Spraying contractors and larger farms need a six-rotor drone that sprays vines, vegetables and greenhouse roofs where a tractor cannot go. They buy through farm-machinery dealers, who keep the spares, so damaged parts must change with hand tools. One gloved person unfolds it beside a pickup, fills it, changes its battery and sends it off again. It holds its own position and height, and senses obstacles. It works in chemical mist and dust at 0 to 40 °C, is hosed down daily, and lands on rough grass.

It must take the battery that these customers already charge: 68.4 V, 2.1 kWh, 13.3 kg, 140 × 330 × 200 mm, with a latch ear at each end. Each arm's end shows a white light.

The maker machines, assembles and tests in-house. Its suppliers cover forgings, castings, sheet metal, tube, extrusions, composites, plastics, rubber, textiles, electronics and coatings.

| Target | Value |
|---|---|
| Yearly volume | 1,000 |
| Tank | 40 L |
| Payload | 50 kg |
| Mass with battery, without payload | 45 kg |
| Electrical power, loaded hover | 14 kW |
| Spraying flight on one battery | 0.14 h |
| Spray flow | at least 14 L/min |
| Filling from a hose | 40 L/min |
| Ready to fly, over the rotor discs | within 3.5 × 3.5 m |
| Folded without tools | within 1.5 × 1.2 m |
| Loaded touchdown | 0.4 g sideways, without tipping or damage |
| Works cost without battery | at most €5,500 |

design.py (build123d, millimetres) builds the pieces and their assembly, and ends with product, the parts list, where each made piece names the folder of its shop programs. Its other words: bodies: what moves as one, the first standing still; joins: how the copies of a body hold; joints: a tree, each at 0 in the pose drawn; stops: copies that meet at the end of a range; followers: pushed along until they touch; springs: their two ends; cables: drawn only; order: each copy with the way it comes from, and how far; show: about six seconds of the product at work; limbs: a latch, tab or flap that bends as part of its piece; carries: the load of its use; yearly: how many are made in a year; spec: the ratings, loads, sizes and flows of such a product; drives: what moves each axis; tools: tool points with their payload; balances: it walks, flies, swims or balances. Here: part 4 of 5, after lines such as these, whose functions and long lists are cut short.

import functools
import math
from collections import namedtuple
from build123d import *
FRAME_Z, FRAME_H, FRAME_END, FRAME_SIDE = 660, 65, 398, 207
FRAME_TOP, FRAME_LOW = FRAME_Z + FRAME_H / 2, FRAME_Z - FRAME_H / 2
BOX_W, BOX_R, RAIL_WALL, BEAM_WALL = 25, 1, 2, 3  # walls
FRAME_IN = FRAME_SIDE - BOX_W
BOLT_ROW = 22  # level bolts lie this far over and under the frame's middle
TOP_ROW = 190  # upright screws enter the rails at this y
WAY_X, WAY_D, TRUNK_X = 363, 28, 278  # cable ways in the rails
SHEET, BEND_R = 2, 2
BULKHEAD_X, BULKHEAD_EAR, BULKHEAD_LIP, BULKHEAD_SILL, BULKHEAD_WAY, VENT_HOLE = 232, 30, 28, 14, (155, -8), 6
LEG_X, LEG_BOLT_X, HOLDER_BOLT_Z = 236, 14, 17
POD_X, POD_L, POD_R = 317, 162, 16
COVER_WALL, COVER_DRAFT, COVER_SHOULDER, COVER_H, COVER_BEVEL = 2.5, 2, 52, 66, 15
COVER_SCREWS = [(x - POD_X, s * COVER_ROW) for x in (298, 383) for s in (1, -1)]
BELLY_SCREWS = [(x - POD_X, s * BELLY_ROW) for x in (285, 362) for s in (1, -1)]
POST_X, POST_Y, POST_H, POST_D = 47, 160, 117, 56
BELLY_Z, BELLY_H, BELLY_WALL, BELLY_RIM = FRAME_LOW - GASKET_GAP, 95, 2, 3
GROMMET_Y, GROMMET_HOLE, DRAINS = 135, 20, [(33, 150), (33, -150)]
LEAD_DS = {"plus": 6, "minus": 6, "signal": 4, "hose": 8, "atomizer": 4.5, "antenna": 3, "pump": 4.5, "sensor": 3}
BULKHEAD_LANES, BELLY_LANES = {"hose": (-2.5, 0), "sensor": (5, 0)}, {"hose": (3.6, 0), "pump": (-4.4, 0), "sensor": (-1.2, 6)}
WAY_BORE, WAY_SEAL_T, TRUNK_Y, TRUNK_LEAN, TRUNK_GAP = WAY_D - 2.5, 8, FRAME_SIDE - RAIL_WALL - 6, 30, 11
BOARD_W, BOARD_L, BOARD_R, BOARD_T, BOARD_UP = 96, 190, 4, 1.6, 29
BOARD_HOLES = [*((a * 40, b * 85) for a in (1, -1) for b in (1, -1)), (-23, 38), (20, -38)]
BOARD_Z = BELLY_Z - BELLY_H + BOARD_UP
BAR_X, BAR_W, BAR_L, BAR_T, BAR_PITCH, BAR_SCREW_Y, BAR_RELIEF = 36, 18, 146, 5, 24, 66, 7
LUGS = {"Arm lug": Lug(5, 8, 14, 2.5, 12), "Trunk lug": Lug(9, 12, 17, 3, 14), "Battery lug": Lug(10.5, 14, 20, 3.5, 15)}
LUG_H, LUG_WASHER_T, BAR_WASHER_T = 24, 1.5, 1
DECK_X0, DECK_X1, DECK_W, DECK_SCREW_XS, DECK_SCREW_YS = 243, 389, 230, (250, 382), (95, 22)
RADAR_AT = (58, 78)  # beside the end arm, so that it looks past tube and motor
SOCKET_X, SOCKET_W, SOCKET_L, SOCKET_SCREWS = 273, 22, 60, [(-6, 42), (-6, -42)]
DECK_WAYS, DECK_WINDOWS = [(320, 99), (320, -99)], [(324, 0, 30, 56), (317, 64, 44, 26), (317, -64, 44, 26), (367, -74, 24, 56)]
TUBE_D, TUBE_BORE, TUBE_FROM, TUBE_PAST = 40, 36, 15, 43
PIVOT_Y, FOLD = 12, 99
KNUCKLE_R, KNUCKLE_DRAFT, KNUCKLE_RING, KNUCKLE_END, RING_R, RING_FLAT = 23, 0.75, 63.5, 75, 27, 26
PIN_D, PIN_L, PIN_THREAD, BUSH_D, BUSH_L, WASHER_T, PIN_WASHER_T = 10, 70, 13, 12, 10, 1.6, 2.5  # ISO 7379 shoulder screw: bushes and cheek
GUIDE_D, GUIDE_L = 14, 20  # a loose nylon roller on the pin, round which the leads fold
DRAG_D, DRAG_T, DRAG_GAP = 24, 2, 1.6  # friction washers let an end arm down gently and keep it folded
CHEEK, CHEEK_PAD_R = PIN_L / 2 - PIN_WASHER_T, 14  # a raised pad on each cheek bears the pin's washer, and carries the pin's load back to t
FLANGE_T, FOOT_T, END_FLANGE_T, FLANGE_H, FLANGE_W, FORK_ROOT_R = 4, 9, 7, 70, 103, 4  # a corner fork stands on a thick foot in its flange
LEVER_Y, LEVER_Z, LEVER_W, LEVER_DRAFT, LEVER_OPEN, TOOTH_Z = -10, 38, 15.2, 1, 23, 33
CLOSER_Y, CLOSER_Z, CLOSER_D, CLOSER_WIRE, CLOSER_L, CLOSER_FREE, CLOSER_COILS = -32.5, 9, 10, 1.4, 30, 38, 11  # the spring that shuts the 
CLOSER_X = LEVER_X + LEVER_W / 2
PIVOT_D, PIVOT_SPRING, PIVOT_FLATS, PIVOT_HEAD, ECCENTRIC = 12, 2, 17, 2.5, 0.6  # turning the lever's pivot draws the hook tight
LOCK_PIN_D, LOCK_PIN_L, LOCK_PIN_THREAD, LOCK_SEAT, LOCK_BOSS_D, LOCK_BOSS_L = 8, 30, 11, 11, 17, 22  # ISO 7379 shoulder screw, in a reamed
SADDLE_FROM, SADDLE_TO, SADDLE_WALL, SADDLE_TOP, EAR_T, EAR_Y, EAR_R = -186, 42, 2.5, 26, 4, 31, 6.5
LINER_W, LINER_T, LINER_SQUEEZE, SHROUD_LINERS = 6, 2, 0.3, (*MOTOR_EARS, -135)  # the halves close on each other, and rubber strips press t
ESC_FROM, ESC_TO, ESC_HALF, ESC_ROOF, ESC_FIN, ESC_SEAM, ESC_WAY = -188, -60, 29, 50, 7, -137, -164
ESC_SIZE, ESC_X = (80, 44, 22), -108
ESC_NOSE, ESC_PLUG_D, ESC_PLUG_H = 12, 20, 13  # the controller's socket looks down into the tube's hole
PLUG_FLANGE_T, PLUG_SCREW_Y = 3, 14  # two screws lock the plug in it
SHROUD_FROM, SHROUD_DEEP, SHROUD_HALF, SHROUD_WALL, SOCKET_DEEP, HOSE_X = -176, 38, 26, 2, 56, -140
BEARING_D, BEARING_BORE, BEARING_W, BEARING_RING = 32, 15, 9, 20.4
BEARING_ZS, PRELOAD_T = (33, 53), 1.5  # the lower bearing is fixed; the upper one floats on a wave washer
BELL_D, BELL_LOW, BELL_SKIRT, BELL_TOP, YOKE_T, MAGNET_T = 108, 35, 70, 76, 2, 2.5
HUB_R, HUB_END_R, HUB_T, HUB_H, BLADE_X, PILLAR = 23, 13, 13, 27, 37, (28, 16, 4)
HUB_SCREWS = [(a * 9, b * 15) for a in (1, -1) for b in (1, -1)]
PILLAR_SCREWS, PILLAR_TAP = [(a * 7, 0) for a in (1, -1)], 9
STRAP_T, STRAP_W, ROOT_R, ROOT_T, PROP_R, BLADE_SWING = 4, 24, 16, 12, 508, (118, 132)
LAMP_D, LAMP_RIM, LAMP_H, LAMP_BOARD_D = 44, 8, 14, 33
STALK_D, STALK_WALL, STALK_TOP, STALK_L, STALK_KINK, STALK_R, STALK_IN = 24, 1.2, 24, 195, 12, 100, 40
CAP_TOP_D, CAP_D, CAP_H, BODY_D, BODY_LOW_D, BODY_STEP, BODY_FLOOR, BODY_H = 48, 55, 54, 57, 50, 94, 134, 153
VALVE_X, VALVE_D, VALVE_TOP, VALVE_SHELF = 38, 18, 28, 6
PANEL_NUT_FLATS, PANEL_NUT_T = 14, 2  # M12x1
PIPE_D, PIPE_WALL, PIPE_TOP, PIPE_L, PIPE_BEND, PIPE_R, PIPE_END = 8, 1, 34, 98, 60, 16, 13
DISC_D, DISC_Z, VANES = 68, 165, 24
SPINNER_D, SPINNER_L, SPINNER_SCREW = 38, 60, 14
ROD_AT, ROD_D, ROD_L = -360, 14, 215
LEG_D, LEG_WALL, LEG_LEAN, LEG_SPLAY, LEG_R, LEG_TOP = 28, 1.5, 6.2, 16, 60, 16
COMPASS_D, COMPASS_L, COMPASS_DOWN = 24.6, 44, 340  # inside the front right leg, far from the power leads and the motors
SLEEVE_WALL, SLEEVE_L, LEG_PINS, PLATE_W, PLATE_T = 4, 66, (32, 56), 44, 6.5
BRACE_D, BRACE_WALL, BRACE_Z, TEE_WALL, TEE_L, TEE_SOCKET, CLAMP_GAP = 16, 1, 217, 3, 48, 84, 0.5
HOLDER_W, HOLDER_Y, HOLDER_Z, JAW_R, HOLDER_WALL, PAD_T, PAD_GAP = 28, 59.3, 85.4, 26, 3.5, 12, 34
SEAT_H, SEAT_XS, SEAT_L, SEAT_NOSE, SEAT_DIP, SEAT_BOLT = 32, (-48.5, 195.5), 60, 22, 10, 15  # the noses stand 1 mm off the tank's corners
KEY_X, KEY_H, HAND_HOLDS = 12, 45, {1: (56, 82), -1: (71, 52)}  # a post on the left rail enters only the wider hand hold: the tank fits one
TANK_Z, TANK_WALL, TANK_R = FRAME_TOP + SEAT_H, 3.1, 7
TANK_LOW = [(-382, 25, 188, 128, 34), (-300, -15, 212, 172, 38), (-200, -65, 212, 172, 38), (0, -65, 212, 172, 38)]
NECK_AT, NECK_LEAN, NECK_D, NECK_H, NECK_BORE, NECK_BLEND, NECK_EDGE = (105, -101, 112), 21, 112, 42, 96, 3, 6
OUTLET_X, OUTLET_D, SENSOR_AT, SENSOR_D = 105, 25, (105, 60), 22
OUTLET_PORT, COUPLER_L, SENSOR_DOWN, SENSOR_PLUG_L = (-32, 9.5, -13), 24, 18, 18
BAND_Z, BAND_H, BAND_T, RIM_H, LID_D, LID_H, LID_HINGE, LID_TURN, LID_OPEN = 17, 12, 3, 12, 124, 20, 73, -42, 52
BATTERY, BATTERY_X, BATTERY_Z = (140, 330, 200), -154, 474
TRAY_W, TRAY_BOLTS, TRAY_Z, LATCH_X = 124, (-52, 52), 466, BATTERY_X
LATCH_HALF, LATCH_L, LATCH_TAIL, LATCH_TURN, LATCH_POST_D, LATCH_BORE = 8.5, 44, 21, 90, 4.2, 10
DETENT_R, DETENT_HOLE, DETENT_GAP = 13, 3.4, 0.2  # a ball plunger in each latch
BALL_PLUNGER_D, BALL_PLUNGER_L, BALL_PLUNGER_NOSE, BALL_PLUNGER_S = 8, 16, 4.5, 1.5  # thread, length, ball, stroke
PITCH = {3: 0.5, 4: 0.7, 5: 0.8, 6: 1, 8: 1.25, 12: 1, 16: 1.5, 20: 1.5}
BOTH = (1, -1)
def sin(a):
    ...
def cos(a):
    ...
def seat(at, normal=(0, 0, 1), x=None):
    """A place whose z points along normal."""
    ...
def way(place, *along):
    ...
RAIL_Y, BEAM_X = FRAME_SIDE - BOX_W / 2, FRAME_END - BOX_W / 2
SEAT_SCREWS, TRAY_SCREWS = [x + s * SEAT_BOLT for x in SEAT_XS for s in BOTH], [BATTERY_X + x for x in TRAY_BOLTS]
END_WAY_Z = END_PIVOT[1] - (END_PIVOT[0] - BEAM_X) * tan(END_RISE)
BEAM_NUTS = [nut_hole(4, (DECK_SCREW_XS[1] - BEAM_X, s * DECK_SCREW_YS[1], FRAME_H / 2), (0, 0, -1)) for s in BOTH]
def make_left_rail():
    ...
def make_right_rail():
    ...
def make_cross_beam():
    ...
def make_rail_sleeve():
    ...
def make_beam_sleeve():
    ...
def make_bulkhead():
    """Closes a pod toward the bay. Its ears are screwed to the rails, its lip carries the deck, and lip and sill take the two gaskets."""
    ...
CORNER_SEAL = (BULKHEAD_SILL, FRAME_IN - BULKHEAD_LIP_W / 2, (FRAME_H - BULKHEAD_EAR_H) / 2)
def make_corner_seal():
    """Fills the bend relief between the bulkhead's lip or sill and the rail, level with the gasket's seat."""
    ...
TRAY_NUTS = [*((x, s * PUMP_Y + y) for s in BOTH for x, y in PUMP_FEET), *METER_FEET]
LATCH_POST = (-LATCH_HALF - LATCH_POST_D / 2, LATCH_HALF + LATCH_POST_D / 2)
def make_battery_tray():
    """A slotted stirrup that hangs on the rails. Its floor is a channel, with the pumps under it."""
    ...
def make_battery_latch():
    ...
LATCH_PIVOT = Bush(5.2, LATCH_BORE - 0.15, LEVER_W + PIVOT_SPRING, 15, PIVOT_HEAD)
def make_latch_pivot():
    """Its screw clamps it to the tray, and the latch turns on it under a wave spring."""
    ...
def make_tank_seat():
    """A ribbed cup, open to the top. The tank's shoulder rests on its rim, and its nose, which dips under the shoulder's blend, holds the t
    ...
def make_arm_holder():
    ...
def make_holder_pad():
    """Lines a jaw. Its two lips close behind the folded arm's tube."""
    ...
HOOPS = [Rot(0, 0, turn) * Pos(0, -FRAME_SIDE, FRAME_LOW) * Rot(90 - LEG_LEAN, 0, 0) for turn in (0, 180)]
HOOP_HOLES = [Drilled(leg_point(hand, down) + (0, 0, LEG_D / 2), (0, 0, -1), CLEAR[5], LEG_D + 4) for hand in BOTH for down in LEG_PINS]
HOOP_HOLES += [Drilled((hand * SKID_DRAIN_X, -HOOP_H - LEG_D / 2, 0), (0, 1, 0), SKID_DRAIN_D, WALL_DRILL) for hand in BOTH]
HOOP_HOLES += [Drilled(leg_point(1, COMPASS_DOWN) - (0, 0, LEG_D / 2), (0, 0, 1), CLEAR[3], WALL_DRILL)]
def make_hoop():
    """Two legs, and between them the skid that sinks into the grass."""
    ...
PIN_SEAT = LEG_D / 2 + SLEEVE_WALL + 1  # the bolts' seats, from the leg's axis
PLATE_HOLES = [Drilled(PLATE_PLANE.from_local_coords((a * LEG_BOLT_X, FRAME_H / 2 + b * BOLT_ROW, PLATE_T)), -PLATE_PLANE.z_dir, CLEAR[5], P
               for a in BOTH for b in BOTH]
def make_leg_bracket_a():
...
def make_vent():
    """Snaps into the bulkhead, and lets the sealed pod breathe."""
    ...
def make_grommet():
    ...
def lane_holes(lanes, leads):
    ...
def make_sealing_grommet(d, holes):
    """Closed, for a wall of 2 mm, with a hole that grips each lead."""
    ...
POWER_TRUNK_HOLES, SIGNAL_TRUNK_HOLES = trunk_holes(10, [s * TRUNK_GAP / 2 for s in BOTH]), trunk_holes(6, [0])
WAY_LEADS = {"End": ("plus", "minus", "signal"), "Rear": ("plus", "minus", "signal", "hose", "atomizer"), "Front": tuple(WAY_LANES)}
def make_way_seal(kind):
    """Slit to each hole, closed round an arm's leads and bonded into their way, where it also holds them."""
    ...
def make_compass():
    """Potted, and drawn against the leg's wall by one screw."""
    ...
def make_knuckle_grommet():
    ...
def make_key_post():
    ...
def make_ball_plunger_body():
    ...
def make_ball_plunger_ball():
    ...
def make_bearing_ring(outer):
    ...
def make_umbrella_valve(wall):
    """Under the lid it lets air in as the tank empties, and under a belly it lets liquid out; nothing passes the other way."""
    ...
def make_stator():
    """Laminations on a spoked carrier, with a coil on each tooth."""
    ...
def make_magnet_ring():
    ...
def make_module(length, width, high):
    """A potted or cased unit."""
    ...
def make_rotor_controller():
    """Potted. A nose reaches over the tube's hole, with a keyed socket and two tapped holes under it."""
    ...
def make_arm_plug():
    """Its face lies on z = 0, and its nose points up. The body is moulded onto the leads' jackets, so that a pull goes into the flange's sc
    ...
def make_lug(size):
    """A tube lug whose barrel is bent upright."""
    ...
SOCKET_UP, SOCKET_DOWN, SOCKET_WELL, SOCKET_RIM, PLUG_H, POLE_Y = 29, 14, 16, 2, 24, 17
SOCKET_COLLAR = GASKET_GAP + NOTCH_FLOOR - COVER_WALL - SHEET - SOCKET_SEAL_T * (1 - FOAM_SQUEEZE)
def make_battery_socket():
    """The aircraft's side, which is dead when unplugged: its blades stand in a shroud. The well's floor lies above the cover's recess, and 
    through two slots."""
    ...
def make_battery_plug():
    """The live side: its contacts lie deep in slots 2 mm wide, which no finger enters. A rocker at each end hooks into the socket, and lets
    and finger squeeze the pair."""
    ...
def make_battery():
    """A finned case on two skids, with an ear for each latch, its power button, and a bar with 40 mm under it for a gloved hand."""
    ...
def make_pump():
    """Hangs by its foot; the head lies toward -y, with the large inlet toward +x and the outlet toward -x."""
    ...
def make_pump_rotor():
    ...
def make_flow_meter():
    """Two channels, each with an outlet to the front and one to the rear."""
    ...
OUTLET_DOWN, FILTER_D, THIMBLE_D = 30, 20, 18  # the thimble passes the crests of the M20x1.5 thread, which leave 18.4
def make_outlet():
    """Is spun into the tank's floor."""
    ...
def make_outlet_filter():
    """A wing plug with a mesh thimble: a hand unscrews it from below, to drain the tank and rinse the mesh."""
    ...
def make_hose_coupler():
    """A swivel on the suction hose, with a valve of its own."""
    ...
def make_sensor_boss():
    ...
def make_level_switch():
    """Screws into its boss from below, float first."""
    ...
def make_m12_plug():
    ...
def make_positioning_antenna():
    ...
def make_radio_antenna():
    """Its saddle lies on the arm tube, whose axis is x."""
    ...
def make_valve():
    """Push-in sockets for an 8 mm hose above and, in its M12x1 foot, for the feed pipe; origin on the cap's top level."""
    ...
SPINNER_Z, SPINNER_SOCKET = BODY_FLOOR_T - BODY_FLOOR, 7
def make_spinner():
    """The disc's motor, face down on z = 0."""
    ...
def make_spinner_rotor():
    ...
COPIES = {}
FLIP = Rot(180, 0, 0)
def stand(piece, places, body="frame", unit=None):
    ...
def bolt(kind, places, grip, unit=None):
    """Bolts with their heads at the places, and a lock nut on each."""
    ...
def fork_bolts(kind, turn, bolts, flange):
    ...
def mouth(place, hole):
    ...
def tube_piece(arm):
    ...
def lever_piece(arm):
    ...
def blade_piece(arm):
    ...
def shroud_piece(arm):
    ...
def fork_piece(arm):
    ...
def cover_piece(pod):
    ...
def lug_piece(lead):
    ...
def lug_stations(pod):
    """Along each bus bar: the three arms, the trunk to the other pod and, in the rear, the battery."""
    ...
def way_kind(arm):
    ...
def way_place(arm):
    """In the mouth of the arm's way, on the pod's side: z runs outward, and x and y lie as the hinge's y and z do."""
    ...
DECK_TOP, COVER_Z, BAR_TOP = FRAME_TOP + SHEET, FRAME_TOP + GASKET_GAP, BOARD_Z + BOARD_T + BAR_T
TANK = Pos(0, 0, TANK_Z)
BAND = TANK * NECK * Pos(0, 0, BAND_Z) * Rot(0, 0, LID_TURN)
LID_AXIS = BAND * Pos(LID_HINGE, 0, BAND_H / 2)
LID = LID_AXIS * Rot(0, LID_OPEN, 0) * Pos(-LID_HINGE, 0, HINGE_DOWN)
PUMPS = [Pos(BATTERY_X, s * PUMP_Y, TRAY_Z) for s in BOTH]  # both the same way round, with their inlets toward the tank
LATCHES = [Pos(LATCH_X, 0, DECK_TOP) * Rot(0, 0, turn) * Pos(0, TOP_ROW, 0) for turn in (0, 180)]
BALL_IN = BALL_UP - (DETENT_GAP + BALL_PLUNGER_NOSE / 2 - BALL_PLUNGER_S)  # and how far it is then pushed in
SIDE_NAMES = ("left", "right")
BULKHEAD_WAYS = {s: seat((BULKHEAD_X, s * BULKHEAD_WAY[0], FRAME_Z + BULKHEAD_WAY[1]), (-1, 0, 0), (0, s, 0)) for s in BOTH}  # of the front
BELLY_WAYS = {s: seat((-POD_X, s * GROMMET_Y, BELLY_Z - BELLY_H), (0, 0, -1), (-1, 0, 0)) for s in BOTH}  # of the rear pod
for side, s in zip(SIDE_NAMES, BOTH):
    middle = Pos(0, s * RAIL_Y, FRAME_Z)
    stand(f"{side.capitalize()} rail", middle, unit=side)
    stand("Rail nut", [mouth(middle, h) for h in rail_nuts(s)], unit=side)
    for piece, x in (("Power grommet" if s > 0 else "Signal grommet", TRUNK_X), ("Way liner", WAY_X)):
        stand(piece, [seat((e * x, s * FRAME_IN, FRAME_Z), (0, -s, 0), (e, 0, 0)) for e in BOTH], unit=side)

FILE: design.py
for pod, turn in enumerate(PODS):
    middle = turn * Pos(POD_X, 0, 0)
    stand("Cross beam", turn * Pos(BEAM_X, 0, FRAME_Z), unit=pod)
    stand("Beam nut", [mouth(turn * Pos(BEAM_X, 0, FRAME_Z), h) for h in BEAM_NUTS], unit=pod)
    stand("Way liner", turn * seat((FRAME_END - BOX_W, 0, END_WAY_Z), (-1, 0, 0)), unit=pod)
    fork_bolts("Root", turn, END_BOLTS, END_FLANGE_T)
    stand("Bulkhead", turn * Pos(BULKHEAD_X, 0, FRAME_Z), unit=pod)
    stand("Bulkhead screw", [turn * seat((LEG_X + LEG_BOLT_X, s * (FRAME_IN - SHEET), FRAME_Z + b * BOLT_ROW), (0, -s, 0)) for s in BOTH for b in BOTH],
          unit=pod)
    stand("Bulkhead plug" if pod else "Bulkhead grommet", [turn * place for place in BULKHEAD_WAYS.values()], unit=pod)
    stand("Vent", turn * seat((BULKHEAD_X, 0, FRAME_Z), (-1, 0, 0)), unit=pod)
    x, y, z = (size / 2 for size in CORNER_SEAL)
    stand("Corner seal", [turn * Pos(BULKHEAD_X + x, s * (FRAME_IN - y), FRAME_Z + b * (FRAME_H / 2 - z)) for s in BOTH for b in BOTH], unit=pod)
    stand("Bulkhead nut", [turn * Pos(DECK_SCREW_XS[0], s * DECK_SCREW_YS[0], FRAME_TOP - SHEET) * FLIP for s in BOTH], unit=pod)
    for piece in ("Belly", "Belly gasket"):
        stand(piece, middle * Pos(0, 0, BELLY_Z), unit=pod)
    stand("Belly screw", [middle * Pos(x, y, BELLY_Z - BELLY_RIM) * FLIP for x, y in BELLY_SCREWS], unit=pod)
    for piece, place in zip(("Pump grommet", "Meter grommet") if pod else ("Belly plug",) * 2, BELLY_WAYS.values()):
        stand(piece, PODS[1 - pod] * place, unit=pod)
    stand("Drain valve", [middle * Pos(x, y, BELLY_Z - BELLY_H) for x, y in DRAINS], unit=pod)
    stand("Board insert", [middle * Pos(x, y, BOARD_Z) for x, y in BOARD_HOLES], unit=pod)
    stand("Distribution board", middle * Pos(0, 0, BOARD_Z), unit=pod)
    stand("Board screw", [middle * Pos(x, y, BOARD_Z + BOARD_T) for x, y in BOARD_HOLES], unit=pod)
    stand("Bus bar", [middle * Pos(a * BAR_X, 0, BOARD_Z + BOARD_T) for a in BOTH], unit=pod)
    under_bars = [middle * Pos(a * BAR_X, b * BAR_SCREW_Y, BOARD_Z) * FLIP for a in BOTH for b in BOTH]
    stand("Bar washer", under_bars, unit=pod)
    stand("Bar screw", [place * Pos(0, 0, BAR_WASHER_T) for place in under_bars], unit=pod)
    for lead, y in lug_stations(pod).items():
        on_bars, palm = [middle * Pos(a * BAR_X, y, BAR_TOP) for a in BOTH], LUGS[lug_piece(lead)].thick
        stand(lug_piece(lead), on_bars, unit=pod)
        stand("Lug washer", [place * Pos(0, 0, palm) for place in on_bars], unit=lead if lead == "battery" else pod)
        stand("Lug screw", [place * Pos(0, 0, palm + LUG_WASHER_T) for place in on_bars], unit=lead if lead == "battery" else pod)
    stand("Deck", middle * Pos(0, 0, FRAME_TOP), unit=pod)
    stand("Deck grommet", [turn * Pos(x, y, DECK_TOP) for x, y in DECK_WAYS], unit=pod)
    for piece, x, y in zip(("Deck screw, thread lock", "Beam screw"), DECK_SCREW_XS, DECK_SCREW_YS):
        stand(piece, [turn * Pos(x, s * y, DECK_TOP) for s in BOTH], unit=pod)
    stand("Obstacle radar", middle * Pos(*RADAR_AT, DECK_TOP), unit=pod)
    stand("Gasket", middle * Pos(0, 0, FRAME_TOP), unit=pod)
    stand(cover_piece(pod), middle * Pos(0, 0, COVER_Z), unit=pod)
    stand("Window", middle * Pos(POD_L / 2 - COVER_WALL, 0, COVER_Z + 0.08) * Rot(0, -COVER_DRAFT, 0) * Pos(-0.05, 0, 0) * seat((0, 0, 0), (-1, 0, 0),
            (0, -1, 0)), unit=pod)
    stand("Cover insert", [middle * Pos(x, y, FRAME_TOP) * FLIP for x, y in COVER_SCREWS], unit=pod)
    stand("Cover screw", [middle * Pos(x, y, FRAME_TOP - RAIL_WALL) * FLIP for x, y in COVER_SCREWS], unit=pod)
for k, corner in enumerate(CORNERS):
    fork_bolts("Root", corner, ROOT_BOLTS[BOTH[k % 2]], FOOT_T)
    fork_bolts("Fork", corner, OUTER_BOLTS[BOTH[k % 2]] + WRAP_BOLTS, FLANGE_T)

AVIONICS = {"Flight controller": (0, 0), "Positioning receiver": (0, 64), "Radio": (0, -64)}  # on the front deck
SOCKET = PODS[1] * Pos(SOCKET_X, 0, DECK_TOP)
for piece, (x, y) in AVIONICS.items():
    stand(piece, Pos(POD_X + x, y, DECK_TOP))
stand("Spray controller", PODS[1] * Pos(POD_X + 10, 0, DECK_TOP))
stand("Terrain radar", Pos(POD_X, 0, BELLY_Z - BELLY_H + BELLY_WALL))
stand("Positioning antenna", [Pos(POD_X + POST_X, s * POST_Y, COVER_Z + POST_H) for s in BOTH])
stand("Antenna nut", [Pos(POD_X + POST_X, s * POST_Y, COVER_Z + POST_H - COVER_WALL) * FLIP for s in BOTH])
stand("Battery socket", SOCKET)
stand("Socket seal", SOCKET * Pos(0, 0, SOCKET_COLLAR))
stand("Socket nut", [SOCKET * Pos(x, y, -SHEET) * FLIP for x, y in SOCKET_SCREWS])
stand("Socket screw", [SOCKET * Pos(x, y, 3) for x, y in SOCKET_SCREWS])
stand("Battery plug", SOCKET * Pos(0, 0, SOCKET_UP))

for k, hoop in enumerate(HOOPS):
    stand("Hoop", hoop, unit=k)
    for hand, piece in ((1, "Leg bracket A"), (-1, "Leg bracket B")):
        bracket = hoop * Pos(hand * LEG_X, 0, 0)
        leg = bracket * Rot(0, 0, hand * LEG_SPLAY)
        stand(piece, bracket, unit=k)
        stand("Leg cap", leg * Rot(0, 180, 0), unit=k)
        bolt("Leg", [leg * Pos(0, -down, PIN_SEAT) for down in LEG_PINS], 2 * PIN_SEAT, k)
        stand("Bracket screw", [mouth(bracket, h) for h in PLATE_HOLES], unit=k)
    holder = PODS[1 - k] * Pos(0, FRAME_SIDE, FRAME_Z) * Rot(0, 180 * (1 - k), 0)
    stand("Arm holder", holder)
    stand("Holder screw", [holder * seat((0, HOLDER_WALL + 0.7, b * HOLDER_BOLT_Z), (0, 1, 0)) for b in BOTH])
COMPASS_LEG = HOOPS[0] * Pos(LEG_X, 0, 0) * Rot(0, 0, LEG_SPLAY)
stand("Compass", COMPASS_LEG * Pos(0, -COMPASS_DOWN, (COMPASS_D - LEG_D) / 2 + LEG_WALL))
stand("Compass screw", mouth(HOOPS[0], HOOP_HOLES[-1]))
for k, tee in enumerate(TEES):
    stand("Tee front", tee, unit=k)
    stand("Tee back", tee, unit=k)
    stand("Tee screw", [tee * Pos(x, y, CLAMP_GAP + TEE_BOSS) for x, y in TEE_SCREWS], unit=k)
stand("Brace", [seat((0, 0, TEES[k].position.Z), (0, 0, 1), way(TEES[k], 1, 0, 0)) for k in (0, 2)])

stand("Battery tray", Pos(BATTERY_X, 0, TRAY_Z))
stand("Tray nut", [Pos(BATTERY_X + x, y, TRAY_Z + SHEET) for x, y in TRAY_NUTS])
stand("Pump screw", [Pos(BATTERY_X + x, y, TRAY_Z - 3) * FLIP for x, y in TRAY_NUTS])
stand("Flow meter", Pos(BATTERY_X, 0, TRAY_Z))
stand("Battery", Pos(BATTERY_X, 0, BATTERY_Z))
for side, s, pump, latch in zip(SIDE_NAMES, BOTH, PUMPS, LATCHES):
    stand("Pump", pump, unit=side)
    stand("Pump rotor", pump, f"{side} pump", side)
    stand("Battery latch", latch, f"{side} latch", side)
    stand("Latch plunger", latch * Pos(0, DETENT_R, DETENT_GAP) * FLIP, f"{side} latch", side)
    stand("Latch ball", latch * Pos(0, DETENT_R, DETENT_GAP + BALL_IN) * FLIP, f"{side} detent", side)
    stand("Latch post", latch * Pos(*LATCH_POST, -SHEET), unit=side)
    stand("Latch spring", latch * Pos(0, 0, LEVER_W), unit=side)
    stand("Latch pivot", latch * Pos(0, 0, LATCH_PIVOT.length), unit=side)
    stand("Latch screw", latch * Pos(0, 0, LATCH_PIVOT.length + LATCH_PIVOT.thick), unit=side)
    stand("Tray screw", [Pos(x, s * TOP_ROW, DECK_TOP) for x in TRAY_SCREWS])
    stand("Tank seat", [Pos(x, s * TOP_ROW, FRAME_TOP) * Rot(0, 0, 90 - 90 * s) for x in SEAT_XS])
    stand("Seat screw", [Pos(x, s * TOP_ROW, FRAME_TOP + 4) for x in SEAT_SCREWS])

stand("Tank", TANK)
OUTLET, SENSOR = TANK * Pos(OUTLET_X, 0, TANK_LOW[0][0]), TANK * Pos(*SENSOR_AT, TANK_LOW[0][0])
COUPLERS = [OUTLET * seat((OUTLET_PORT[0], s * OUTLET_PORT[1], OUTLET_PORT[2]), (-1, 0, 0)) for s in BOTH]
stand("Key post", Pos(KEY_X, TOP_ROW, FRAME_TOP))
stand("Outlet", OUTLET)
stand("Outlet filter", OUTLET)
stand("Hose coupler", COUPLERS)
stand("Sensor boss", SENSOR)
stand("Level switch", SENSOR)
stand("Sensor plug", SENSOR * Pos(0, 0, -SENSOR_DOWN) * FLIP)
stand("Neck band", BAND)
stand("Band strap", BAND * Rot(0, 0, 180))
stand("Filler rim", TANK * NECK * Pos(0, 0, NECK_H))
stand("Strainer", TANK * NECK * Pos(0, 0, NECK_H + RIM_FLOOR))
stand("Lid", LID, "lid")
stand("Lid seal", LID * Pos(0, 0, LID_H - 2.5 - LID_SEAL_T), "lid")
stand("Breather", LID * Pos(0, 0, LID_H - 2.5), "lid")
bolt("Lid", [LID_AXIS * seat((0, EARS_HALF, 0), (0, 1, 0))], 2 * EARS_HALF)
stand("Band screw", [mouth(BAND, hole) for hole in BUCKLE_HOLES])

ESC_SOCKET_Z, SPINNER_TOP = SADDLE_TOP + ESC_SIZE[2] - ESC_NOSE, SPINNER_Z + SPINNER_L + SPINNER_SOCKET

for arm in ARMS:
    unit, link, rotor = arm.name, f"{arm.name} arm", f"{arm.name} rotor"
    hinge, motor, spun = arm.hinge, arm.motor, rotor_place(arm)
    lever = lever_place(arm)
    stand(fork_piece(arm), hinge, unit=unit)
    stand(f"{way_kind(arm)} way seal", way_place(arm), unit=unit)
    stand("Lock collar", hinge, unit=unit)
    stand("Collar screw", hinge * seat(collar_screw(COLLAR_BACK + 0.25), COLLAR_SCREW_WAY), unit=unit)
    pin = hinge * seat((0, PIVOT_Y, arm.hand * PIN_L / 2), (0, 0, arm.hand))
    stand("Pin washer", [hinge * seat((0, PIVOT_Y, s * CHEEK), (0, 0, s)) for s in BOTH], unit=unit)
    stand("Hinge washer", pin * Pos(0, 0, -PIN_L) * FLIP, unit=unit)
    bolt("Hinge", [pin], PIN_L + WASHER_T, unit)
    closer = hinge * seat((CLOSER_X, CLOSER_Y, arm.hand * CLOSER_Z), (0, 0, arm.hand))
    stand("Spring post", closer, unit=unit)
    stand("Lever spring", closer, unit=unit)
    stand("Tail screw", closer * Pos(0, 0, CLOSER_L + TAIL_T - 0.05), f"{unit} lever", unit)
    stand(lever_piece(arm), lever, f"{unit} lever", unit)
    sleeve_foot = lever * seat((0, 0, 0), (1, 0, 0), (0, 0, arm.hand))
    stand("Eccentric pivot", sleeve_foot, unit=unit)
    stand("Pivot spring", sleeve_foot * Pos(0, 0, LEVER_W), unit=unit)
    stand("Lever screw", sleeve_foot * Pos(ECCENTRIC, 0, PIVOT_L + PIVOT_HEAD), unit=unit)
    stand("Knuckle", hinge, link, unit)
    stand("Knuckle grommet", hinge * seat((TUBE_FROM, 0, 0), (1, 0, 0)), link, unit)
    stand("Lead roller", hinge * Pos(0, PIVOT_Y, -GUIDE_L / 2), link, unit)
    stand("Hinge bush", [hinge * seat((0, PIVOT_Y, s * (KNUCKLE_R - 0.1 - BUSH_L)), (0, 0, s)) for s in BOTH], link, unit)
    stand("Tube screw", [hinge * seat((TUBE_SCREW_X, s * (RING_FLAT - 0.05), 0), (0, s, 0)) for s in BOTH], link, unit)
    for piece in (tube_piece(arm), "Motor saddle", "Controller cover", "Motor base", "Stator"):
        stand(piece, motor, link, unit)
    stand("Rotor controller", motor * Pos(ESC_X, 0, SADDLE_TOP), link, unit)
    stand("Arm plug", motor * Pos(ESC_WAY, 0, ESC_SOCKET_Z), link, unit)
    stand("Plug screw", [motor * Pos(ESC_WAY, s * PLUG_SCREW_Y, ESC_SOCKET_Z - PLUG_FLANGE_T) * FLIP for s in BOTH], link, unit)
    stand("Clamp liner", [motor * Pos(x, 0, 0) * FLIP for x in (SHROUD_LINERS if arm.stalk else (*CLAMP_RIBS, STRAP_MIDDLE))], link, unit)
    stand("Motor screw", [motor * Pos(x, y, -EAR_T) * FLIP for x, y in EARS[:4]], link, unit)
    stand("Clamp screw", [motor * Pos(0, s * EAR_Y, -EAR_T) * FLIP for s in BOTH], link, unit)
    stand("Strap screw", [motor * Pos(x, y, -EAR_T) * FLIP for x, y in EARS[4:]], link, unit)
    stand("Bearing outer ring", [motor * Pos(0, 0, z) for z in BEARING_ZS], link, unit)
    stand("Preload washer", motor * Pos(0, 0, BEARING_ZS[1] - PRELOAD_T), link, unit)
    stand("Bearing inner ring", [motor * Pos(0, 0, z) for z in BEARING_ZS], rotor, unit)
    stand("Bearing spacer", motor * Pos(0, 0, BEARING_ZS[1]), rotor, unit)
    for piece in ("Bell", "Magnet ring", "Rotor shaft"):
        stand(piece, spun, rotor, unit)
    stand("Shaft washer", spun * Pos(0, 0, BEARING_ZS[0]) * FLIP, rotor, unit)
    stand("Shaft screw, thread lock", spun * Pos(0, 0, BEARING_ZS[0] - 1.6) * FLIP, rotor, unit)
    stand("Hub", spun * Pos(0, 0, BELL_TOP), rotor, unit)
    stand("Hub screw, thread lock", [spun * Pos(x, y, BELL_TOP + HUB_T) for x, y in HUB_SCREWS], rotor, unit)
    stand("Hub strap", spun * Pos(0, 0, BELL_TOP + HUB_H), rotor, unit)
    stand("Pillar screw, thread lock", [spun * Pos(x, y, BELL_TOP + HUB_H + STRAP_T) for x, y in PILLAR_SCREWS], rotor, unit)
    for k in (1, 2):
        pivot = blade_place(arm, k)
        stand(blade_piece(arm), pivot, f"{unit} blade {k}", unit)
        stand("Blade bush", pivot * Pos(0, 0, ROOT_T / 2 + 1), rotor, unit)
        stand("Blade spring", pivot * Pos(0, 0, -ROOT_T / 2 - 1), rotor, unit)
        stand("Blade washer", pivot * Pos(0, 0, ROOT_T / 2), rotor, unit)
        stand("Blade bolt, thread lock", pivot * Pos(0, 0, ROOT_T / 2 + 1 + STRAP_T), rotor, unit)
    lamp = motor * seat((TUBE_PAST, 0, 0), (1, 0, 0), (0, 1, 0))
    stand("Lamp holder", lamp, link, unit)
    stand("Lamp board", lamp * Pos(0, 0, LAMP_FLOOR), link, unit)
    stand("Lamp lens", lamp * Pos(0, 0, LAMP_RIM), link, unit)
    if not arm.stalk:
        stand("Drag washer", [hinge * seat((0, PIVOT_Y, s * KNUCKLE_R), (-sin(KNUCKLE_DRAFT), 0, s * cos(KNUCKLE_DRAFT))) for s in BOTH], link, unit)
        stand("Motor clamp", motor * FLIP, link, unit)
        stand("Controller strap", motor * Pos(STRAP_MIDDLE, 0, 0) * FLIP, link, unit)
        continue
    can, s = atomizer_place(arm), 1 if hinge.position.Y > 0 else -1
    stand("Holder pad", seat((-s * PAD_T / 2, s * (FRAME_SIDE + HOLDER_Y), FRAME_Z + BOTH[arm.pod] * HOLDER_Z), (s, 0, 0), (0, s, 0)), unit=unit)
    stand(shroud_piece(arm), motor * FLIP, link, unit)
    stand("Stalk", stalk_place(arm), link, unit)
    stand("Stalk screw", motor * seat((arm.stalk + STALK_D / 2 + 4.2, 0, 8 - SOCKET_DEEP), (1, 0, 0)), link, unit)
    stand("Atomizer cap", can, link, unit)
    stand("Atomizer body", can, link, unit)
    stand("Cap screw", [can * seat(h.at, -Vector(h.along)) for h in CAP_HOLES], link, unit)
    stand("Valve", can * Pos(VALVE_X, 0, 0), link, unit)
    stand("Valve nut", can * Pos(VALVE_X, 0, 0.5 - CAP_H), link, unit)
    stand("Feed pipe", can * Pos(VALVE_X, 0, -PIPE_TOP), link, unit)
    stand("Disc motor", can * Pos(0, 0, SPINNER_Z), link, unit)
    stand("Disc motor screw", [can * Pos(0, s * SPINNER_SCREW, -BODY_FLOOR) * FLIP for s in BOTH], link, unit)
    stand("Steady screw", [can * Rot(0, 0, a) * seat((SPINNER_D / 2 + STEADY_L, 0, z), (1, 0, 0)) for _, z in STEADY_ROWS for a in CAP_SCREW_TURNS], link, unit)
    stand("Disc motor plug", can * Pos(0, 0, SPINNER_TOP), link, unit)
    stand("Disc motor rotor", can * Pos(0, 0, SPINNER_Z), f"{unit} disc", unit)
    stand("Disc", can * Pos(0, 0, -DISC_Z), f"{unit} disc", unit)
    stand("Disc nut", can * Pos(0, 0, -DISC_Z) * FLIP, f"{unit} disc", unit)
    if not arm.pod:
        stand("Radio antenna", motor * Pos(ROD_AT, 0, 0), link, unit)


def placed(name, piece):
    return [copy.place * piece for copy in COPIES[name]]


if __name__ == "__main__":
    assembly = Compound(children=[
        *placed("Left rail", make_left_rail()),  # Left rail
        *placed("Right rail", make_right_rail()),  # Right rail
        *placed("Rail nut", make_rivet_nut(5, RAIL_WALL)),  # Rail nut
        *placed("Beam nut", make_rivet_nut(4, BEAM_WALL)),  # Beam nut
        *placed("Way liner", make_ring(WAY_BORE, WAY_D - 0.1, 0, -BOX_W)),  # Way liner
        *placed("End way seal", make_way_seal("End")),  # End way seal
        *placed("Front way seal", make_way_seal("Front")),  # Front way seal
        *placed("Rear way seal", make_way_seal("Rear")),  # Rear way seal
        *placed("Rail sleeve", make_rail_sleeve()),  # Rail sleeve
        *placed("Beam sleeve", make_beam_sleeve()),  # Beam sleeve
        *placed("Power grommet", make_sealing_grommet(WAY_D, POWER_TRUNK_HOLES)),  # Power grommet
        *placed("Signal grommet", make_sealing_grommet(WAY_D, SIGNAL_TRUNK_HOLES)),  # Signal grommet
        *placed("Cross beam", make_cross_beam()),  # Cross beam
        *placed("Left fork", make_left_fork()),  # Left fork
        *placed("Right fork", make_right_fork()),  # Right fork
        *placed("End fork", make_end_fork()),  # End fork
        *placed("Fork bolt", make_button_screw(6, 40)),  # Fork bolt
        *placed("Root bolt", make_button_screw(6, 45)),  # Root bolt
        *placed("Fork nut", make_lock_nut(6)),  # Fork nut
        *placed("Bulkhead", make_bulkhead()),  # Bulkhead
        *placed("Bulkhead screw", make_button_screw(5, 12)),  # Bulkhead screw
        *placed("Bulkhead grommet", make_sealing_grommet(GROMMET_HOLE, lane_holes(BULKHEAD_LANES, BULKHEAD_LANES))),  # Bulkhead grommet
        *placed("Bulkhead plug", make_sealing_grommet(GROMMET_HOLE, [])),  # Bulkhead plug
        *placed("Vent", make_vent()),  # Vent
        *placed("Corner seal", make_corner_seal()),  # Corner seal
        *placed("Bulkhead nut", make_clinch_nut()),  # Bulkhead nut
        *placed("Belly", make_belly()),  # Belly
        *placed("Belly gasket", make_belly_gasket()),  # Belly gasket
        *placed("Belly screw", make_button_screw(5, 16)),  # Belly screw
        *placed("Pump grommet", make_sealing_grommet(GROMMET_HOLE, lane_holes(BELLY_LANES, ("hose", "pump")))),  # Pump grommet
        *placed("Meter grommet", make_sealing_grommet(GROMMET_HOLE, lane_holes(BELLY_LANES, BELLY_LANES))),  # Meter grommet
        *placed("Belly plug", make_sealing_grommet(GROMMET_HOLE, [])),  # Belly plug
        *placed("Drain valve", make_umbrella_valve(BELLY_WALL)),  # Drain valve
        *placed("Board insert", make_ring(4, 5, 0, -6)),  # Board insert
        *placed("Distribution board", make_distribution_board()),  # Distribution board
        *placed("Board screw", make_button_screw(4, 8)),  # Board screw
        *placed("Bus bar", make_bus_bar()),  # Bus bar
        *placed("Bar washer", make_ring(4.3, 9, BAR_WASHER_T)),  # Bar washer
        *placed("Bar screw", make_button_screw(4, 8)),  # Bar screw
        *placed("Arm lug", make_lug(LUGS["Arm lug"])),  # Arm lug
        *placed("Trunk lug", make_lug(LUGS["Trunk lug"])),  # Trunk lug
        *placed("Battery lug", make_lug(LUGS["Battery lug"])),  # Battery lug
        *placed("Lug washer", make_ring(6.4, 14, LUG_WASHER_T)),  # Lug washer
        *placed("Lug screw", make_button_screw(6, 10)),  # Lug screw
        *placed("Deck", make_deck()),  # Deck
        *placed("Deck grommet", make_grommet()),  # Deck grommet
        *placed("Deck screw, thread lock", make_button_screw(4, 8)),  # Deck screw, thread lock
        *placed("Beam screw", make_button_screw(4, 12)),  # Beam screw
        *placed("Flight controller", make_module(56, 76, 22)),  # Flight controller
        *placed("Positioning receiver", make_module(60, 42, 16)),  # Positioning receiver
        *placed("Radio", make_module(60, 42, 20)),  # Radio
        *placed("Spray controller", make_module(56, 76, 20)),  # Spray controller
        *placed("Obstacle radar", make_module(16, 70, 38)),  # Obstacle radar
        *placed("Terrain radar", make_module(56, 64, 14)),  # Terrain radar
        *placed("Gasket", make_gasket()),  # Gasket
        *placed("Front cover", make_front_cover()),  # Front cover
        *placed("Rear cover", make_rear_cover()),  # Rear cover
        *placed("Window", make_window()),  # Window
        *placed("Cover insert", make_ring(5, 6, 0, -8)),  # Cover insert
        *placed("Cover screw", make_button_screw(5, 10)),  # Cover screw
        *placed("Positioning antenna", make_positioning_antenna()),  # Positioning antenna
        *placed("Antenna nut", hexagon_nut(12, PANEL_NUT_FLATS, PANEL_NUT_T)),  # Antenna nut
        *placed("Battery socket", make_battery_socket()),  # Battery socket
        *placed("Socket seal", make_socket_seal()),  # Socket seal
        *placed("Socket nut", make_clinch_nut()),  # Socket nut
        *placed("Socket screw", make_button_screw(4, 8)),  # Socket screw
        *placed("Battery plug", make_battery_plug()),  # Battery plug
        *placed("Hoop", make_hoop()),  # Hoop
        *placed("Compass", make_compass()),  # Compass
        *placed("Compass screw", make_button_screw(3, 8)),  # Compass screw
        *placed("Leg bracket A", make_leg_bracket_a()),  # Leg bracket A
        *placed("Leg bracket B", make_leg_bracket_b()),  # Leg bracket B
        *placed("Leg cap", make_leg_cap()),  # Leg cap
        *placed("Leg bolt", make_button_screw(5, 45)),  # Leg bolt
        *placed("Leg nut", make_lock_nut(5)),  # Leg nut
        *placed("Bracket screw", make_button_screw(5, 16)),  # Bracket screw
        *placed("Tee front", make_tee_front()),  # Tee front
        *placed("Tee back", make_tee_back()),  # Tee back
        *placed("Tee screw", make_tapping_screw()),  # Tee screw
        *placed("Brace", make_brace()),  # Brace
        *placed("Arm holder", make_arm_holder()),  # Arm holder
        *placed("Holder screw", make_button_screw(5, 16)),  # Holder screw
        *placed("Holder pad", make_holder_pad()),  # Holder pad
        *placed("Battery tray", make_battery_tray()),  # Battery tray
        *placed("Tray nut", make_clinch_nut()),  # Tray nut
        *placed("Battery", make_battery()),  # Battery
        *placed("Battery latch", make_battery_latch()),  # Battery latch
        *placed("Latch plunger", make_ball_plunger_body()),  # Latch plunger
        *placed("Latch ball", make_ball_plunger_ball()),  # Latch ball
        *placed("Latch post", make_ring(3, LATCH_POST_D, 8)),  # Latch post
        *placed("Latch pivot", make_latch_pivot()),  # Latch pivot
        *placed("Latch spring", make_ring(LATCH_BORE + 0.4, LATCH_PIVOT.flange, PIVOT_SPRING)),  # Latch spring
        *placed("Latch screw", make_socket_screw(5, 35)),  # Latch screw
        *placed("Tray screw", make_button_screw(5, 12)),  # Tray screw
        *placed("Seat screw", make_socket_screw(5, 16)),  # Seat screw
        *placed("Pump", make_pump()),  # Pump
        *placed("Pump rotor", make_pump_rotor()),  # Pump rotor
        *placed("Flow meter", make_flow_meter()),  # Flow meter
        *placed("Pump screw", make_button_screw(4, 8)),  # Pump screw
        *placed("Tank seat", make_tank_seat()),  # Tank seat
        *placed("Key post", make_key_post()),  # Key post
        *placed("Tank", make_tank()),  # Tank
        *placed("Outlet", make_outlet()),  # Outlet
        *placed("Outlet filter", make_outlet_filter()),  # Outlet filter
        *placed("Hose coupler", make_hose_coupler()),  # Hose coupler
        *placed("Sensor boss", make_sensor_boss()),  # Sensor boss
        *placed("Level switch", make_level_switch()),  # Level switch
        *placed("Sensor plug", make_m12_plug()),  # Sensor plug
        *placed("Neck band", make_neck_band()),  # Neck band
        *placed("Band strap", make_band_strap()),  # Band strap
        *placed("Filler rim", make_filler_rim()),  # Filler rim
        *placed("Breather", make_umbrella_valve(2.5)),  # Breather
        *placed("Strainer", make_strainer()),  # Strainer
        *placed("Lid", make_lid()),  # Lid
        *placed("Lid seal", make_lid_seal()),  # Lid seal
        *placed("Band screw", make_tapping_screw()),  # Band screw
        *placed("Lid bolt", make_button_screw(4, 30)),  # Lid bolt
        *placed("Lid nut", make_lock_nut(4)),  # Lid nut
        *placed("Lock collar", make_lock_collar()),  # Lock collar
        *placed("Collar screw", make_button_screw(3, 8)),  # Collar screw
        *placed("Hinge washer", make_ring(8.4, 16, WASHER_T)),  # Hinge washer
        *placed("Pin washer", make_ring(10, 18, PIN_WASHER_T)),  # Pin washer
        *placed("Hinge bolt", make_shoulder_screw(PIN_D, PIN_L, PIN_THREAD)),  # Hinge bolt
        *placed("Hinge nut", make_lock_nut(8)),  # Hinge nut
        *placed("Lock lever A", make_lock_lever_a()),  # Lock lever A
        *placed("Lock lever B", make_lock_lever_b()),  # Lock lever B
        *placed("Lever spring", make_lever_spring()),  # Lever spring
        *placed("Spring post", make_socket_screw(4, 5)),  # Spring post
        *placed("Tail screw", make_button_screw(5, 10)),  # Tail screw
        *placed("Eccentric pivot", make_eccentric_pivot()),  # Eccentric pivot
        *placed("Pivot spring", make_ring(PIVOT_D + 0.4, PIVOT_FLATS, PIVOT_SPRING)),  # Pivot spring
        *placed("Lever screw", make_shoulder_screw(LOCK_PIN_D, LOCK_PIN_L, LOCK_PIN_THREAD)),  # Lever screw
        *placed("Knuckle", make_knuckle()),  # Knuckle
        *placed("Hinge bush", make_ring(PIN_D + 0.02, BUSH_D, BUSH_L)),  # Hinge bush
        *placed("Lead roller", make_ring(PIN_D + 0.3, GUIDE_D, GUIDE_L)),  # Lead roller
        *placed("Drag washer", make_ring(PIN_D + 0.5, DRAG_D, DRAG_T)),  # Drag washer
        *placed("Knuckle grommet", make_knuckle_grommet()),  # Knuckle grommet
        *placed("Tube screw", make_button_screw(4, 8)),  # Tube screw
        *placed("End tube", make_arm_tube(ARMS[0])),  # End tube
        *placed("Front left tube", make_arm_tube(ARMS[2])),  # Front left tube
        *placed("Front right tube", make_arm_tube(ARMS[3])),  # Front right tube
        *placed("Rear left tube", make_arm_tube(ARMS[4])),  # Rear left tube
        *placed("Rear right tube", make_arm_tube(ARMS[5])),  # Rear right tube
        *placed("Motor saddle", make_motor_saddle()),  # Motor saddle
        *placed("Motor clamp", make_motor_clamp()),  # Motor clamp
        *placed("Controller strap", make_controller_strap()),  # Controller strap
        *placed("Front shroud", make_front_shroud()),  # Front shroud
        *placed("Rear shroud", make_rear_shroud()),  # Rear shroud
        *placed("Clamp liner", make_clamp_liner()),  # Clamp liner
        *placed("Clamp screw", make_socket_screw(5, 16)),  # Clamp screw
        *placed("Motor screw", make_socket_screw(5, 40)),  # Motor screw
        *placed("Strap screw", make_socket_screw(5, 16)),  # Strap screw
        *placed("Rotor controller", make_rotor_controller()),  # Rotor controller
        *placed("Arm plug", make_arm_plug()),  # Arm plug
        *placed("Plug screw", make_button_screw(3, 8)),  # Plug screw
        *placed("Controller cover", make_controller_cover()),  # Controller cover
        *placed("Motor base", make_motor_base()),  # Motor base
        *placed("Stator", make_stator()),  # Stator
        *placed("Magnet ring", make_magnet_ring()),  # Magnet ring
        *placed("Bearing outer ring", make_bearing_ring(True)),  # Bearing outer ring
        *placed("Bearing inner ring", make_bearing_ring(False)),  # Bearing inner ring
        *placed("Preload washer", make_ring(26.5, BEARING_D - 0.5, PRELOAD_T)),  # Preload washer
        *placed("Bearing spacer", make_bearing_spacer()),  # Bearing spacer
        *placed("Bell", make_bell()),  # Bell
        *placed("Rotor shaft", make_rotor_shaft()),  # Rotor shaft
        *placed("Shaft washer", make_ring(6.4, 18, 1.6)),  # Shaft washer
        *placed("Shaft screw, thread lock", make_button_screw(6, 12)),  # Shaft screw, thread lock
        *placed("Hub", make_hub()),  # Hub
        *placed("Hub screw, thread lock", make_socket_screw(4, 20)),  # Hub screw, thread lock
        *placed("Hub strap", make_hub_strap()),  # Hub strap
        *placed("Pillar screw, thread lock", make_button_screw(4, 10)),  # Pillar screw, thread lock
        *placed("Blade bush", make_blade_bush()),  # Blade bush
        *placed("Blade spring", make_ring(12.4, 22, 1)),  # Blade spring
        *placed("Blade washer", make_ring(12.2, 24, 1)),  # Blade washer
        *placed("Blade CCW", make_blade_ccw()),  # Blade CCW
        *placed("Blade CW", make_blade_cw()),  # Blade CW
        *placed("Blade bolt, thread lock", make_socket_screw(8, 30)),  # Blade bolt, thread lock
        *placed("Lamp holder", make_lamp_holder()),  # Lamp holder
        *placed("Lamp board", make_lamp_board()),  # Lamp board
        *placed("Lamp lens", make_lamp_lens()),  # Lamp lens
        *placed("Stalk", make_stalk()),  # Stalk
        *placed("Stalk screw", make_button_screw(4, 6)),  # Stalk screw
        *placed("Atomizer cap", make_atomizer_cap()),  # Atomizer cap
        *placed("Atomizer body", make_atomizer_body()),  # Atomizer body
        *placed("Cap screw", make_button_screw(3, 8)),  # Cap screw
        *placed("Valve", make_valve()),  # Valve
        *placed("Valve nut", hexagon_nut(12, PANEL_NUT_FLATS, PANEL_NUT_T)),  # Valve nut
        *placed("Feed pipe", make_feed_pipe()),  # Feed pipe
        *placed("Disc motor", make_spinner()),  # Disc motor
        *placed("Disc motor rotor", make_spinner_rotor()),  # Disc motor rotor
        *placed("Disc motor screw", make_button_screw(3, 8)),  # Disc motor screw
        *placed("Steady screw", make_button_screw(3, STEADY_L)),  # Steady screw
        *placed("Disc motor plug", make_m12_plug()),  # Disc motor plug
        *placed("Disc", make_disc()),  # Disc
        *placed("Disc nut", make_lock_nut(4)),  # Disc nut
        *placed("Radio antenna", make_radio_antenna()),  # Radio antenna
    ])


# ---------------------------------------------------------------- Pieces

BLACK, GRAPHITE, ANODISED, STAINLESS = "#1b1b1f paint", "#303136 paint", "black anodised", "stainless steel"
BLACK_PLASTIC, ORANGE, ORANGE_PAINT = "#1b1b1f plastic", "#ff8a33 plastic", "#ff8a33 paint"
DIE_CAST, NYLON = "aluminium A380", "PA6-GF30"
MOTOR_NAME = "frameless brushless outrunner motor 9822, 75 KV, 36 slots 42 poles, 68 V 5 kW, sensorless"
SPINNER_NAME = "sealed brushless motor 38 x 60 with driver, 68 V 200 W, 16000 rpm, IP55"
BLADES = "two poles of three 2 x 14 blades and four signal pins, 100 V 300 A, 550 A for 30 s"
PLUNGER_NAME = "ball plunger M8 x 16, slot, stainless, 15 to 30 N"
PUMP_NAME = "brushless motor with diaphragm pump head and driver, 68 V 150 W, 8 L/min, 3.5 bar, IP67"


def made(folder, material, finish):
    return {"folder": folder, "material": material, "finish": finish}


def standard(size, finish=STAINLESS):
    return {"bought": size, "finish": finish, **({"material": "stainless steel 304"} if finish == STAINLESS else {})}


def thread(male, d, start, end):
    return {"male": male, "d": d, "pitch": PITCH[d], "from": start, "to": end}


def unit(name, material, finish, grams, *threads):
    return {"bought": name, "material": material, "finish": finish, "grams": grams, **({"threads": threads} if threads else {})}


def carbon_tube(arm):
    length = arm.reach + TUBE_PAST - TUBE_FROM
    return unit(f"carbon fibre tube {TUBE_D} x {TUBE_BORE}, cut to {length} and drilled for the {arm.name if arm.stalk else 'end'} arm", "carbon fibre",
                "#35363c plastic", round(0.37 * length))


def rivet_nut(d, wall, grams):
    start, end = rivet_nut_thread(d, wall)
    return {**unit(f"blind rivet nut M{d}, reduced head, sheet 0.5-3, steel", "mild steel S235", "zinc steel", grams,
                   thread(False, d, (0, 0, start), (0, 0, end))), "set": True}


def multiple_seal(name, leads, grams):
    sizes = ", ".join(str(LEAD_DS.get(lead, lead)) for lead in leads)
    return unit(f"{name}, IP67, for leads of {sizes} mm", "rubber EPDM", "black rubber", grams)

def shoulder_screw(d, length, thread_length, grams):
    return unit(f"shoulder screw {d} x {length}, M{d - 2}, ISO 7379, 12.9, zinc-nickel plated", "alloy steel 42CrMo4", "zinc steel", grams,
                thread(True, d - 2, (0, 0, -length), (0, 0, -length - thread_length)))


def wave_spring(size, grams):
    return unit(f"crest-to-crest wave spring {size}, stainless", "stainless spring steel 301", STAINLESS, grams)


def spring_washer(size, grams):
    return unit(f"conical spring washer DIN 6796 {size}, stainless", "stainless spring steel 301", STAINLESS, grams)


# Every screw that ends in a tapped hole or a rivet nut is set with medium thread lock.
PANEL_NUT = unit("thin panel nut M12x1, hexagon 14, 2 thick, brass", "brass", "chrome", 1, thread(False, 12, (0, 0, 0), (0, 0, PANEL_NUT_T)))
BLIND_GROMMET = unit("blind rubber grommet for a 20 mm hole, 2 mm panel, IP67", "rubber EPDM", "black rubber", 2)
PIECES = {
    "Left rail": made("left_rail", "aluminium 6061-T6", ANODISED),
    "Right rail": made("right_rail", "aluminium 6061-T6", ANODISED),
    "Rail nut": rivet_nut(5, RAIL_WALL, 1.6),
    "Beam nut": rivet_nut(4, BEAM_WALL, 1.1),
    "Way liner": unit("rubber tube 28 x 25.5, cut to 25", "rubber EPDM", "black rubber", 3.5),
    **{f"{kind} way seal": multiple_seal(f"slit multiple sealing insert {WAY_BORE} x {WAY_SEAL_T}", leads, 3.5) for kind, leads in WAY_LEADS.items()},
    "Rail sleeve": made("rail_sleeve", "aluminium 6061-T6", "aluminium"),
    "Beam sleeve": made("beam_sleeve", "aluminium 6061-T6", "aluminium"),
    "Power grommet": multiple_seal("sealing grommet for a 28 mm hole, 2 mm panel", (10, 10), 3),
    "Signal grommet": multiple_seal("sealing grommet for a 28 mm hole, 2 mm panel", (6,), 3.5),
    "Cross beam": made("cross_beam", "aluminium 6061-T6", ANODISED),
    "Left fork": made("left_fork", "aluminium 6061-T6", GRAPHITE),
    "Right fork": made("right_fork", "aluminium 6061-T6", GRAPHITE),
    "End fork": made("end_fork", DIE_CAST, GRAPHITE),
    "Fork bolt": standard("ISO7380 M6x40"),
    "Root bolt": standard("ISO7380 M6x45"),
    "Fork nut": standard("ISO7040 M6"),
    "Bulkhead": made("bulkhead", "aluminium 5052-H32", ANODISED),
    "Bulkhead screw": standard("ISO7380 M5x12"),
    "Bulkhead grommet": multiple_seal("sealing grommet for a 20 mm hole, 2 mm panel", BULKHEAD_LANES, 2),
    "Bulkhead plug": BLIND_GROMMET,
    "Vent": unit("snap-in pressure vent 12 mm, for a 6 mm hole, with seal and oil-repellent membrane, IP67", "PA6", BLACK_PLASTIC, 0.5),
    "Corner seal": unit("polyurethane sealant, 0.3 ml", "rubber", "black rubber", 0.4),
    "Bulkhead nut": standard("CLINCH M4"),
    "Belly": made("belly", NYLON, BLACK_PLASTIC),
    "Belly gasket": made("belly_gasket", "foam", "black rubber"),
    "Belly screw": standard("ISO7380 M5x16"),
    "Pump grommet": multiple_seal("sealing grommet for a 20 mm hole, 2 mm panel", ("hose", "pump"), 2),
    "Meter grommet": multiple_seal("sealing grommet for a 20 mm hole, 2 mm panel", BELLY_LANES, 2),
    "Belly plug": BLIND_GROMMET,
    "Drain valve": unit("umbrella valve 18 mm, for a 3 mm hole in a 2 mm wall", "rubber FKM", "black rubber", 0.5),
    "Board insert": standard("INSERT M4x6", "brass"),
    "Distribution board": made("distribution_board", "FR4", "green plastic"),
    "Board screw": standard("ISO7380 M4x8"),
    "Bus bar": made("bus_bar", "copper", "tinned copper"),
    "Bar washer": spring_washer("M4, 4.3 x 9 x 1", 0.4),
    "Bar screw": standard("ISO7380 M4x8"),
    "Arm lug": unit("crimp tube lug M6, upright barrel, 10 mm2, tinned copper", "copper", "tinned copper", 8),
    "Trunk lug": unit("crimp tube lug M6, upright barrel, 35 mm2, tinned copper", "copper", "tinned copper", 17),
    "Battery lug": unit("crimp tube lug M6, upright barrel, 50 mm2, tinned copper", "copper", "tinned copper", 25),
    "Lug washer": spring_washer("M6, 6.4 x 14 x 1.5", 1.4),
    "Lug screw": standard("ISO7380 M6x10"),
    "Deck": made("deck", "aluminium 5052-H32", ANODISED),
    "Deck grommet": unit("rubber grommet for a 20 mm hole, 20 x 15, 2 mm panel", "rubber EPDM", "black rubber", 2),
    "Deck screw, thread lock": standard("ISO7380 M4x8"),
    "Beam screw": standard("ISO7380 M4x12"),
    "Flight controller": unit("flight controller with gyros, accelerometers and barometer, CAN and six PWM outputs, 12 V 5 W", "aluminium 6061-T6", BLACK, 120),
    "Positioning receiver": unit("dual-antenna RTK satellite receiver, CAN, 12 V 2 W", "aluminium 6061-T6", BLACK, 60),
    "Radio": unit("remote control receiver 2.4 GHz with two outside antenna sockets, 12 V 4 W", "ABS", BLACK_PLASTIC, 70),
    "Spray controller": unit("spray controller with an isolated second CAN port, 12 V 2 W", "ABS", BLACK_PLASTIC, 80),
    "Obstacle radar": unit("obstacle radar module 77 GHz, CAN, 12 V 2.5 W", "PC", BLACK_PLASTIC, 70),
    "Terrain radar": unit("terrain radar module 24 GHz, CAN, 12 V 2 W", "PC", BLACK_PLASTIC, 80),
    "Gasket": made("gasket", "foam", "black rubber"),
    "Front cover": made("front_cover", "ASA", ORANGE),
    "Rear cover": made("rear_cover", "ASA", ORANGE),
    "Window": made("window", "ASA", BLACK_PLASTIC),
    "Cover insert": standard("INSERT M5x8", "brass"),
    "Cover screw": standard("ISO7380 M5x10"),
    "Positioning antenna": unit("helical satellite antenna 38 x 69, M12x1 stud", "ASA", BLACK_PLASTIC, 40, thread(True, 12, (0, 0, 0), (0, 0, -12))),
    "Antenna nut": PANEL_NUT,
    "Battery socket": unit(f"anti-spark power socket, potted and drained, {BLADES}", "PA6-GF30 V0", BLACK_PLASTIC, 85),
    "Socket seal": made("socket_seal", "foam", "black rubber"),
    "Socket nut": standard("CLINCH M4"),
    "Socket screw": standard("ISO7380 M4x8"),
    "Battery plug": unit(f"anti-spark power plug, finger-proof, with two latches, {BLADES}", "PA6-GF30 V0", BLACK_PLASTIC, 95),
    "Hoop": made("hoop", "aluminium 6061-T6", ANODISED),
    "Compass": unit("three-axis compass for a 25 mm tube, potted, with flying lead, CAN, 12 V 0.2 W, IP67", "PC", BLACK_PLASTIC, 20,
                    thread(False, 3, (0, 0, -COMPASS_D / 2), (0, 0, 8 - COMPASS_D / 2))),
    "Compass screw": standard("ISO7380 M3x8"),
    "Leg bracket A": made("leg_bracket_a", DIE_CAST, GRAPHITE),
    "Leg bracket B": made("leg_bracket_b", DIE_CAST, GRAPHITE),
    "Leg cap": made("leg_cap", DIE_CAST, BLACK),
    "Leg bolt": standard("ISO7380 M5x45"),
    "Leg nut": standard("ISO7040 M5"),
    "Bracket screw": standard("ISO7380 M5x16"),
    "Tee front": made("tee_front", NYLON, BLACK_PLASTIC),
    "Tee back": made("tee_back", NYLON, BLACK_PLASTIC),
    "Tee screw": standard("TAPPING 3.5x16"),
    "Brace": made("brace", "aluminium 6061-T6", ANODISED),
    "Arm holder": made("arm_holder", NYLON, BLACK_PLASTIC),
    "Holder screw": standard("ISO7380 M5x16"),
    "Holder pad": made("holder_pad", "rubber EPDM", "black rubber"),
    "Battery tray": made("battery_tray", "aluminium 5052-H32", ANODISED),
    "Tray nut": standard("CLINCH M4"),
    "Battery": unit("lithium battery pack 18S, 68.4 V 30.7 Ah, 2100 Wh, with protection board, fuse, thermistor, power switch and CAN gauge",
                    "aluminium 6061-T6", GRAPHITE, 13300),
    "Battery latch": made("battery_latch", NYLON, BLACK_PLASTIC),
    "Latch plunger": unit(PLUNGER_NAME, "stainless steel 303", STAINLESS, 4.8, thread(True, BALL_PLUNGER_D, (0, 0, -BALL_PLUNGER_L), (0, 0, 0))),
    "Latch ball": unit(PLUNGER_NAME, "stainless steel 420", STAINLESS, 0.4),
    "Latch post": standard("STANDOFF M3x8"),
    "Latch pivot": made("latch_pivot", "stainless steel 303", STAINLESS),
    "Latch spring": wave_spring("10.4 x 15, 4 free, 100 N at 2", 0.6),
    "Latch screw": standard("ISO4762 M5x35"),
    "Tray screw": standard("ISO7380 M5x12"),
    "Seat screw": standard("ISO4762 M5x16"),
    "Pump": unit(PUMP_NAME, "PP-GF30", BLACK_PLASTIC, 380),
    "Pump rotor": unit(PUMP_NAME, "stainless steel 304", STAINLESS, 90),
    "Flow meter": unit("two-channel flow meter with manifold, 8 mm push-in ports, CAN, 12 V 1 W", "PP-GF30", BLACK_PLASTIC, 150),
    "Pump screw": standard("ISO7380 M4x8"),
    "Tank seat": made("tank_seat", NYLON, BLACK_PLASTIC),
    "Key post": unit(f"hexagon standoff M5 x {KEY_H} + 10, 9 across flats, aluminium", "aluminium 6061-T6", ANODISED, 9, thread(True, 5, (0, 0, 0), (0, 0, -10))),
    "Tank": made("tank", "HDPE", "#e6e8ea plastic"),
    "Outlet": unit("spin-weld tank outlet 25 mm with two self-closing ports M12x1 and a filter seat M20x1.5", "HDPE", BLACK_PLASTIC, 35,
                   thread(False, FILTER_D, (0, 0, -OUTLET_DOWN), (0, 0, 10 - OUTLET_DOWN)),
                   *(thread(False, 12, *((OUTLET_PORT[0] + k, s * OUTLET_PORT[1], OUTLET_PORT[2]) for k in (0, 10))) for s in BOTH)),
    "Outlet filter": unit("screw-in suction filter M20x1.5 with wing cap and seal, 50 mesh", "PP", BLACK_PLASTIC, 10,
                          thread(True, FILTER_D, (0, 0, -OUTLET_DOWN), (0, 0, 9 - OUTLET_DOWN))),
    "Hose coupler": unit("dry-break swivel coupler M12x1 for a 10 mm hose", "PP", BLACK_PLASTIC, 6, thread(True, 12, (0, 0, 0), (0, 0, -8))),
    "Sensor boss": unit("spin-weld boss 22 mm, tapped M16x1.5", "HDPE", BLACK_PLASTIC, 5, thread(False, 16, (0, 0, -8), (0, 0, TANK_WALL))),
    "Level switch": unit("float level sensor M16x1.5 with seal and M12 socket, CAN, 12 V 0.5 W", "PP", BLACK_PLASTIC, 15, thread(True, 16, (0, 0, -8), (0, 0, 2)),
                         thread(False, 12, (0, 0, -SENSOR_DOWN), (0, 0, 7 - SENSOR_DOWN))),
    "Sensor plug": unit("keyed round plug M12, four poles, IP67", "PA6", BLACK_PLASTIC, 8, thread(True, 12, (0, 0, 0), (0, 0, -6))),
    "Neck band": made("neck_band", NYLON, BLACK_PLASTIC),
    "Band strap": made("band_strap", NYLON, BLACK_PLASTIC),
    "Filler rim": made("filler_rim", "HDPE", BLACK_PLASTIC),
    "Breather": unit("umbrella valve 18 mm, for a 3 mm hole", "rubber FKM", "black rubber", 0.5),
    "Strainer": made("strainer", "PP", BLACK_PLASTIC),
    "Lid": made("lid", "ASA", BLACK_PLASTIC),
    "Lid seal": made("lid_seal", "foam", "black rubber"),
    "Band screw": standard("TAPPING 3.5x16"),
    "Lid bolt": standard("ISO7380 M4x30"),
    "Lid nut": standard("ISO10511 M4"),
    "Lock collar": made("lock_collar", DIE_CAST, BLACK),
    "Collar screw": standard("ISO7380 M3x8"),
    "Hinge washer": standard("ISO7089 M8"),
    "Pin washer": unit("washer for pins ISO 8738, 10 x 18 x 2.5", "stainless steel 304", STAINLESS, 3.5),
    "Hinge bolt": shoulder_screw(PIN_D, PIN_L, PIN_THREAD, 57),
    "Hinge nut": standard("ISO7040 M8"),
    "Lock lever A": made("lock_lever_a", DIE_CAST, ORANGE_PAINT),
    "Lock lever B": made("lock_lever_b", DIE_CAST, ORANGE_PAINT),
    "Lever spring": made("lever_spring", "stainless steel 304", STAINLESS),
    "Spring post": standard("ISO4762 M4x5"),
    "Tail screw": standard("ISO7380 M5x10"),
    "Eccentric pivot": made("eccentric_pivot", "stainless steel 303", STAINLESS),
    "Pivot spring": wave_spring("12.4 x 17, 4 free, 100 N at 2", 0.7),
    "Lever screw": shoulder_screw(LOCK_PIN_D, LOCK_PIN_L, LOCK_PIN_THREAD, 19),
    "Knuckle": made("knuckle", DIE_CAST, GRAPHITE),
    "Hinge bush": unit(f"wrapped composite bush {PIN_D} x {BUSH_D} x {BUSH_L}", "mild steel strip with sintered bronze and PTFE lining", "zinc steel", 2.6),
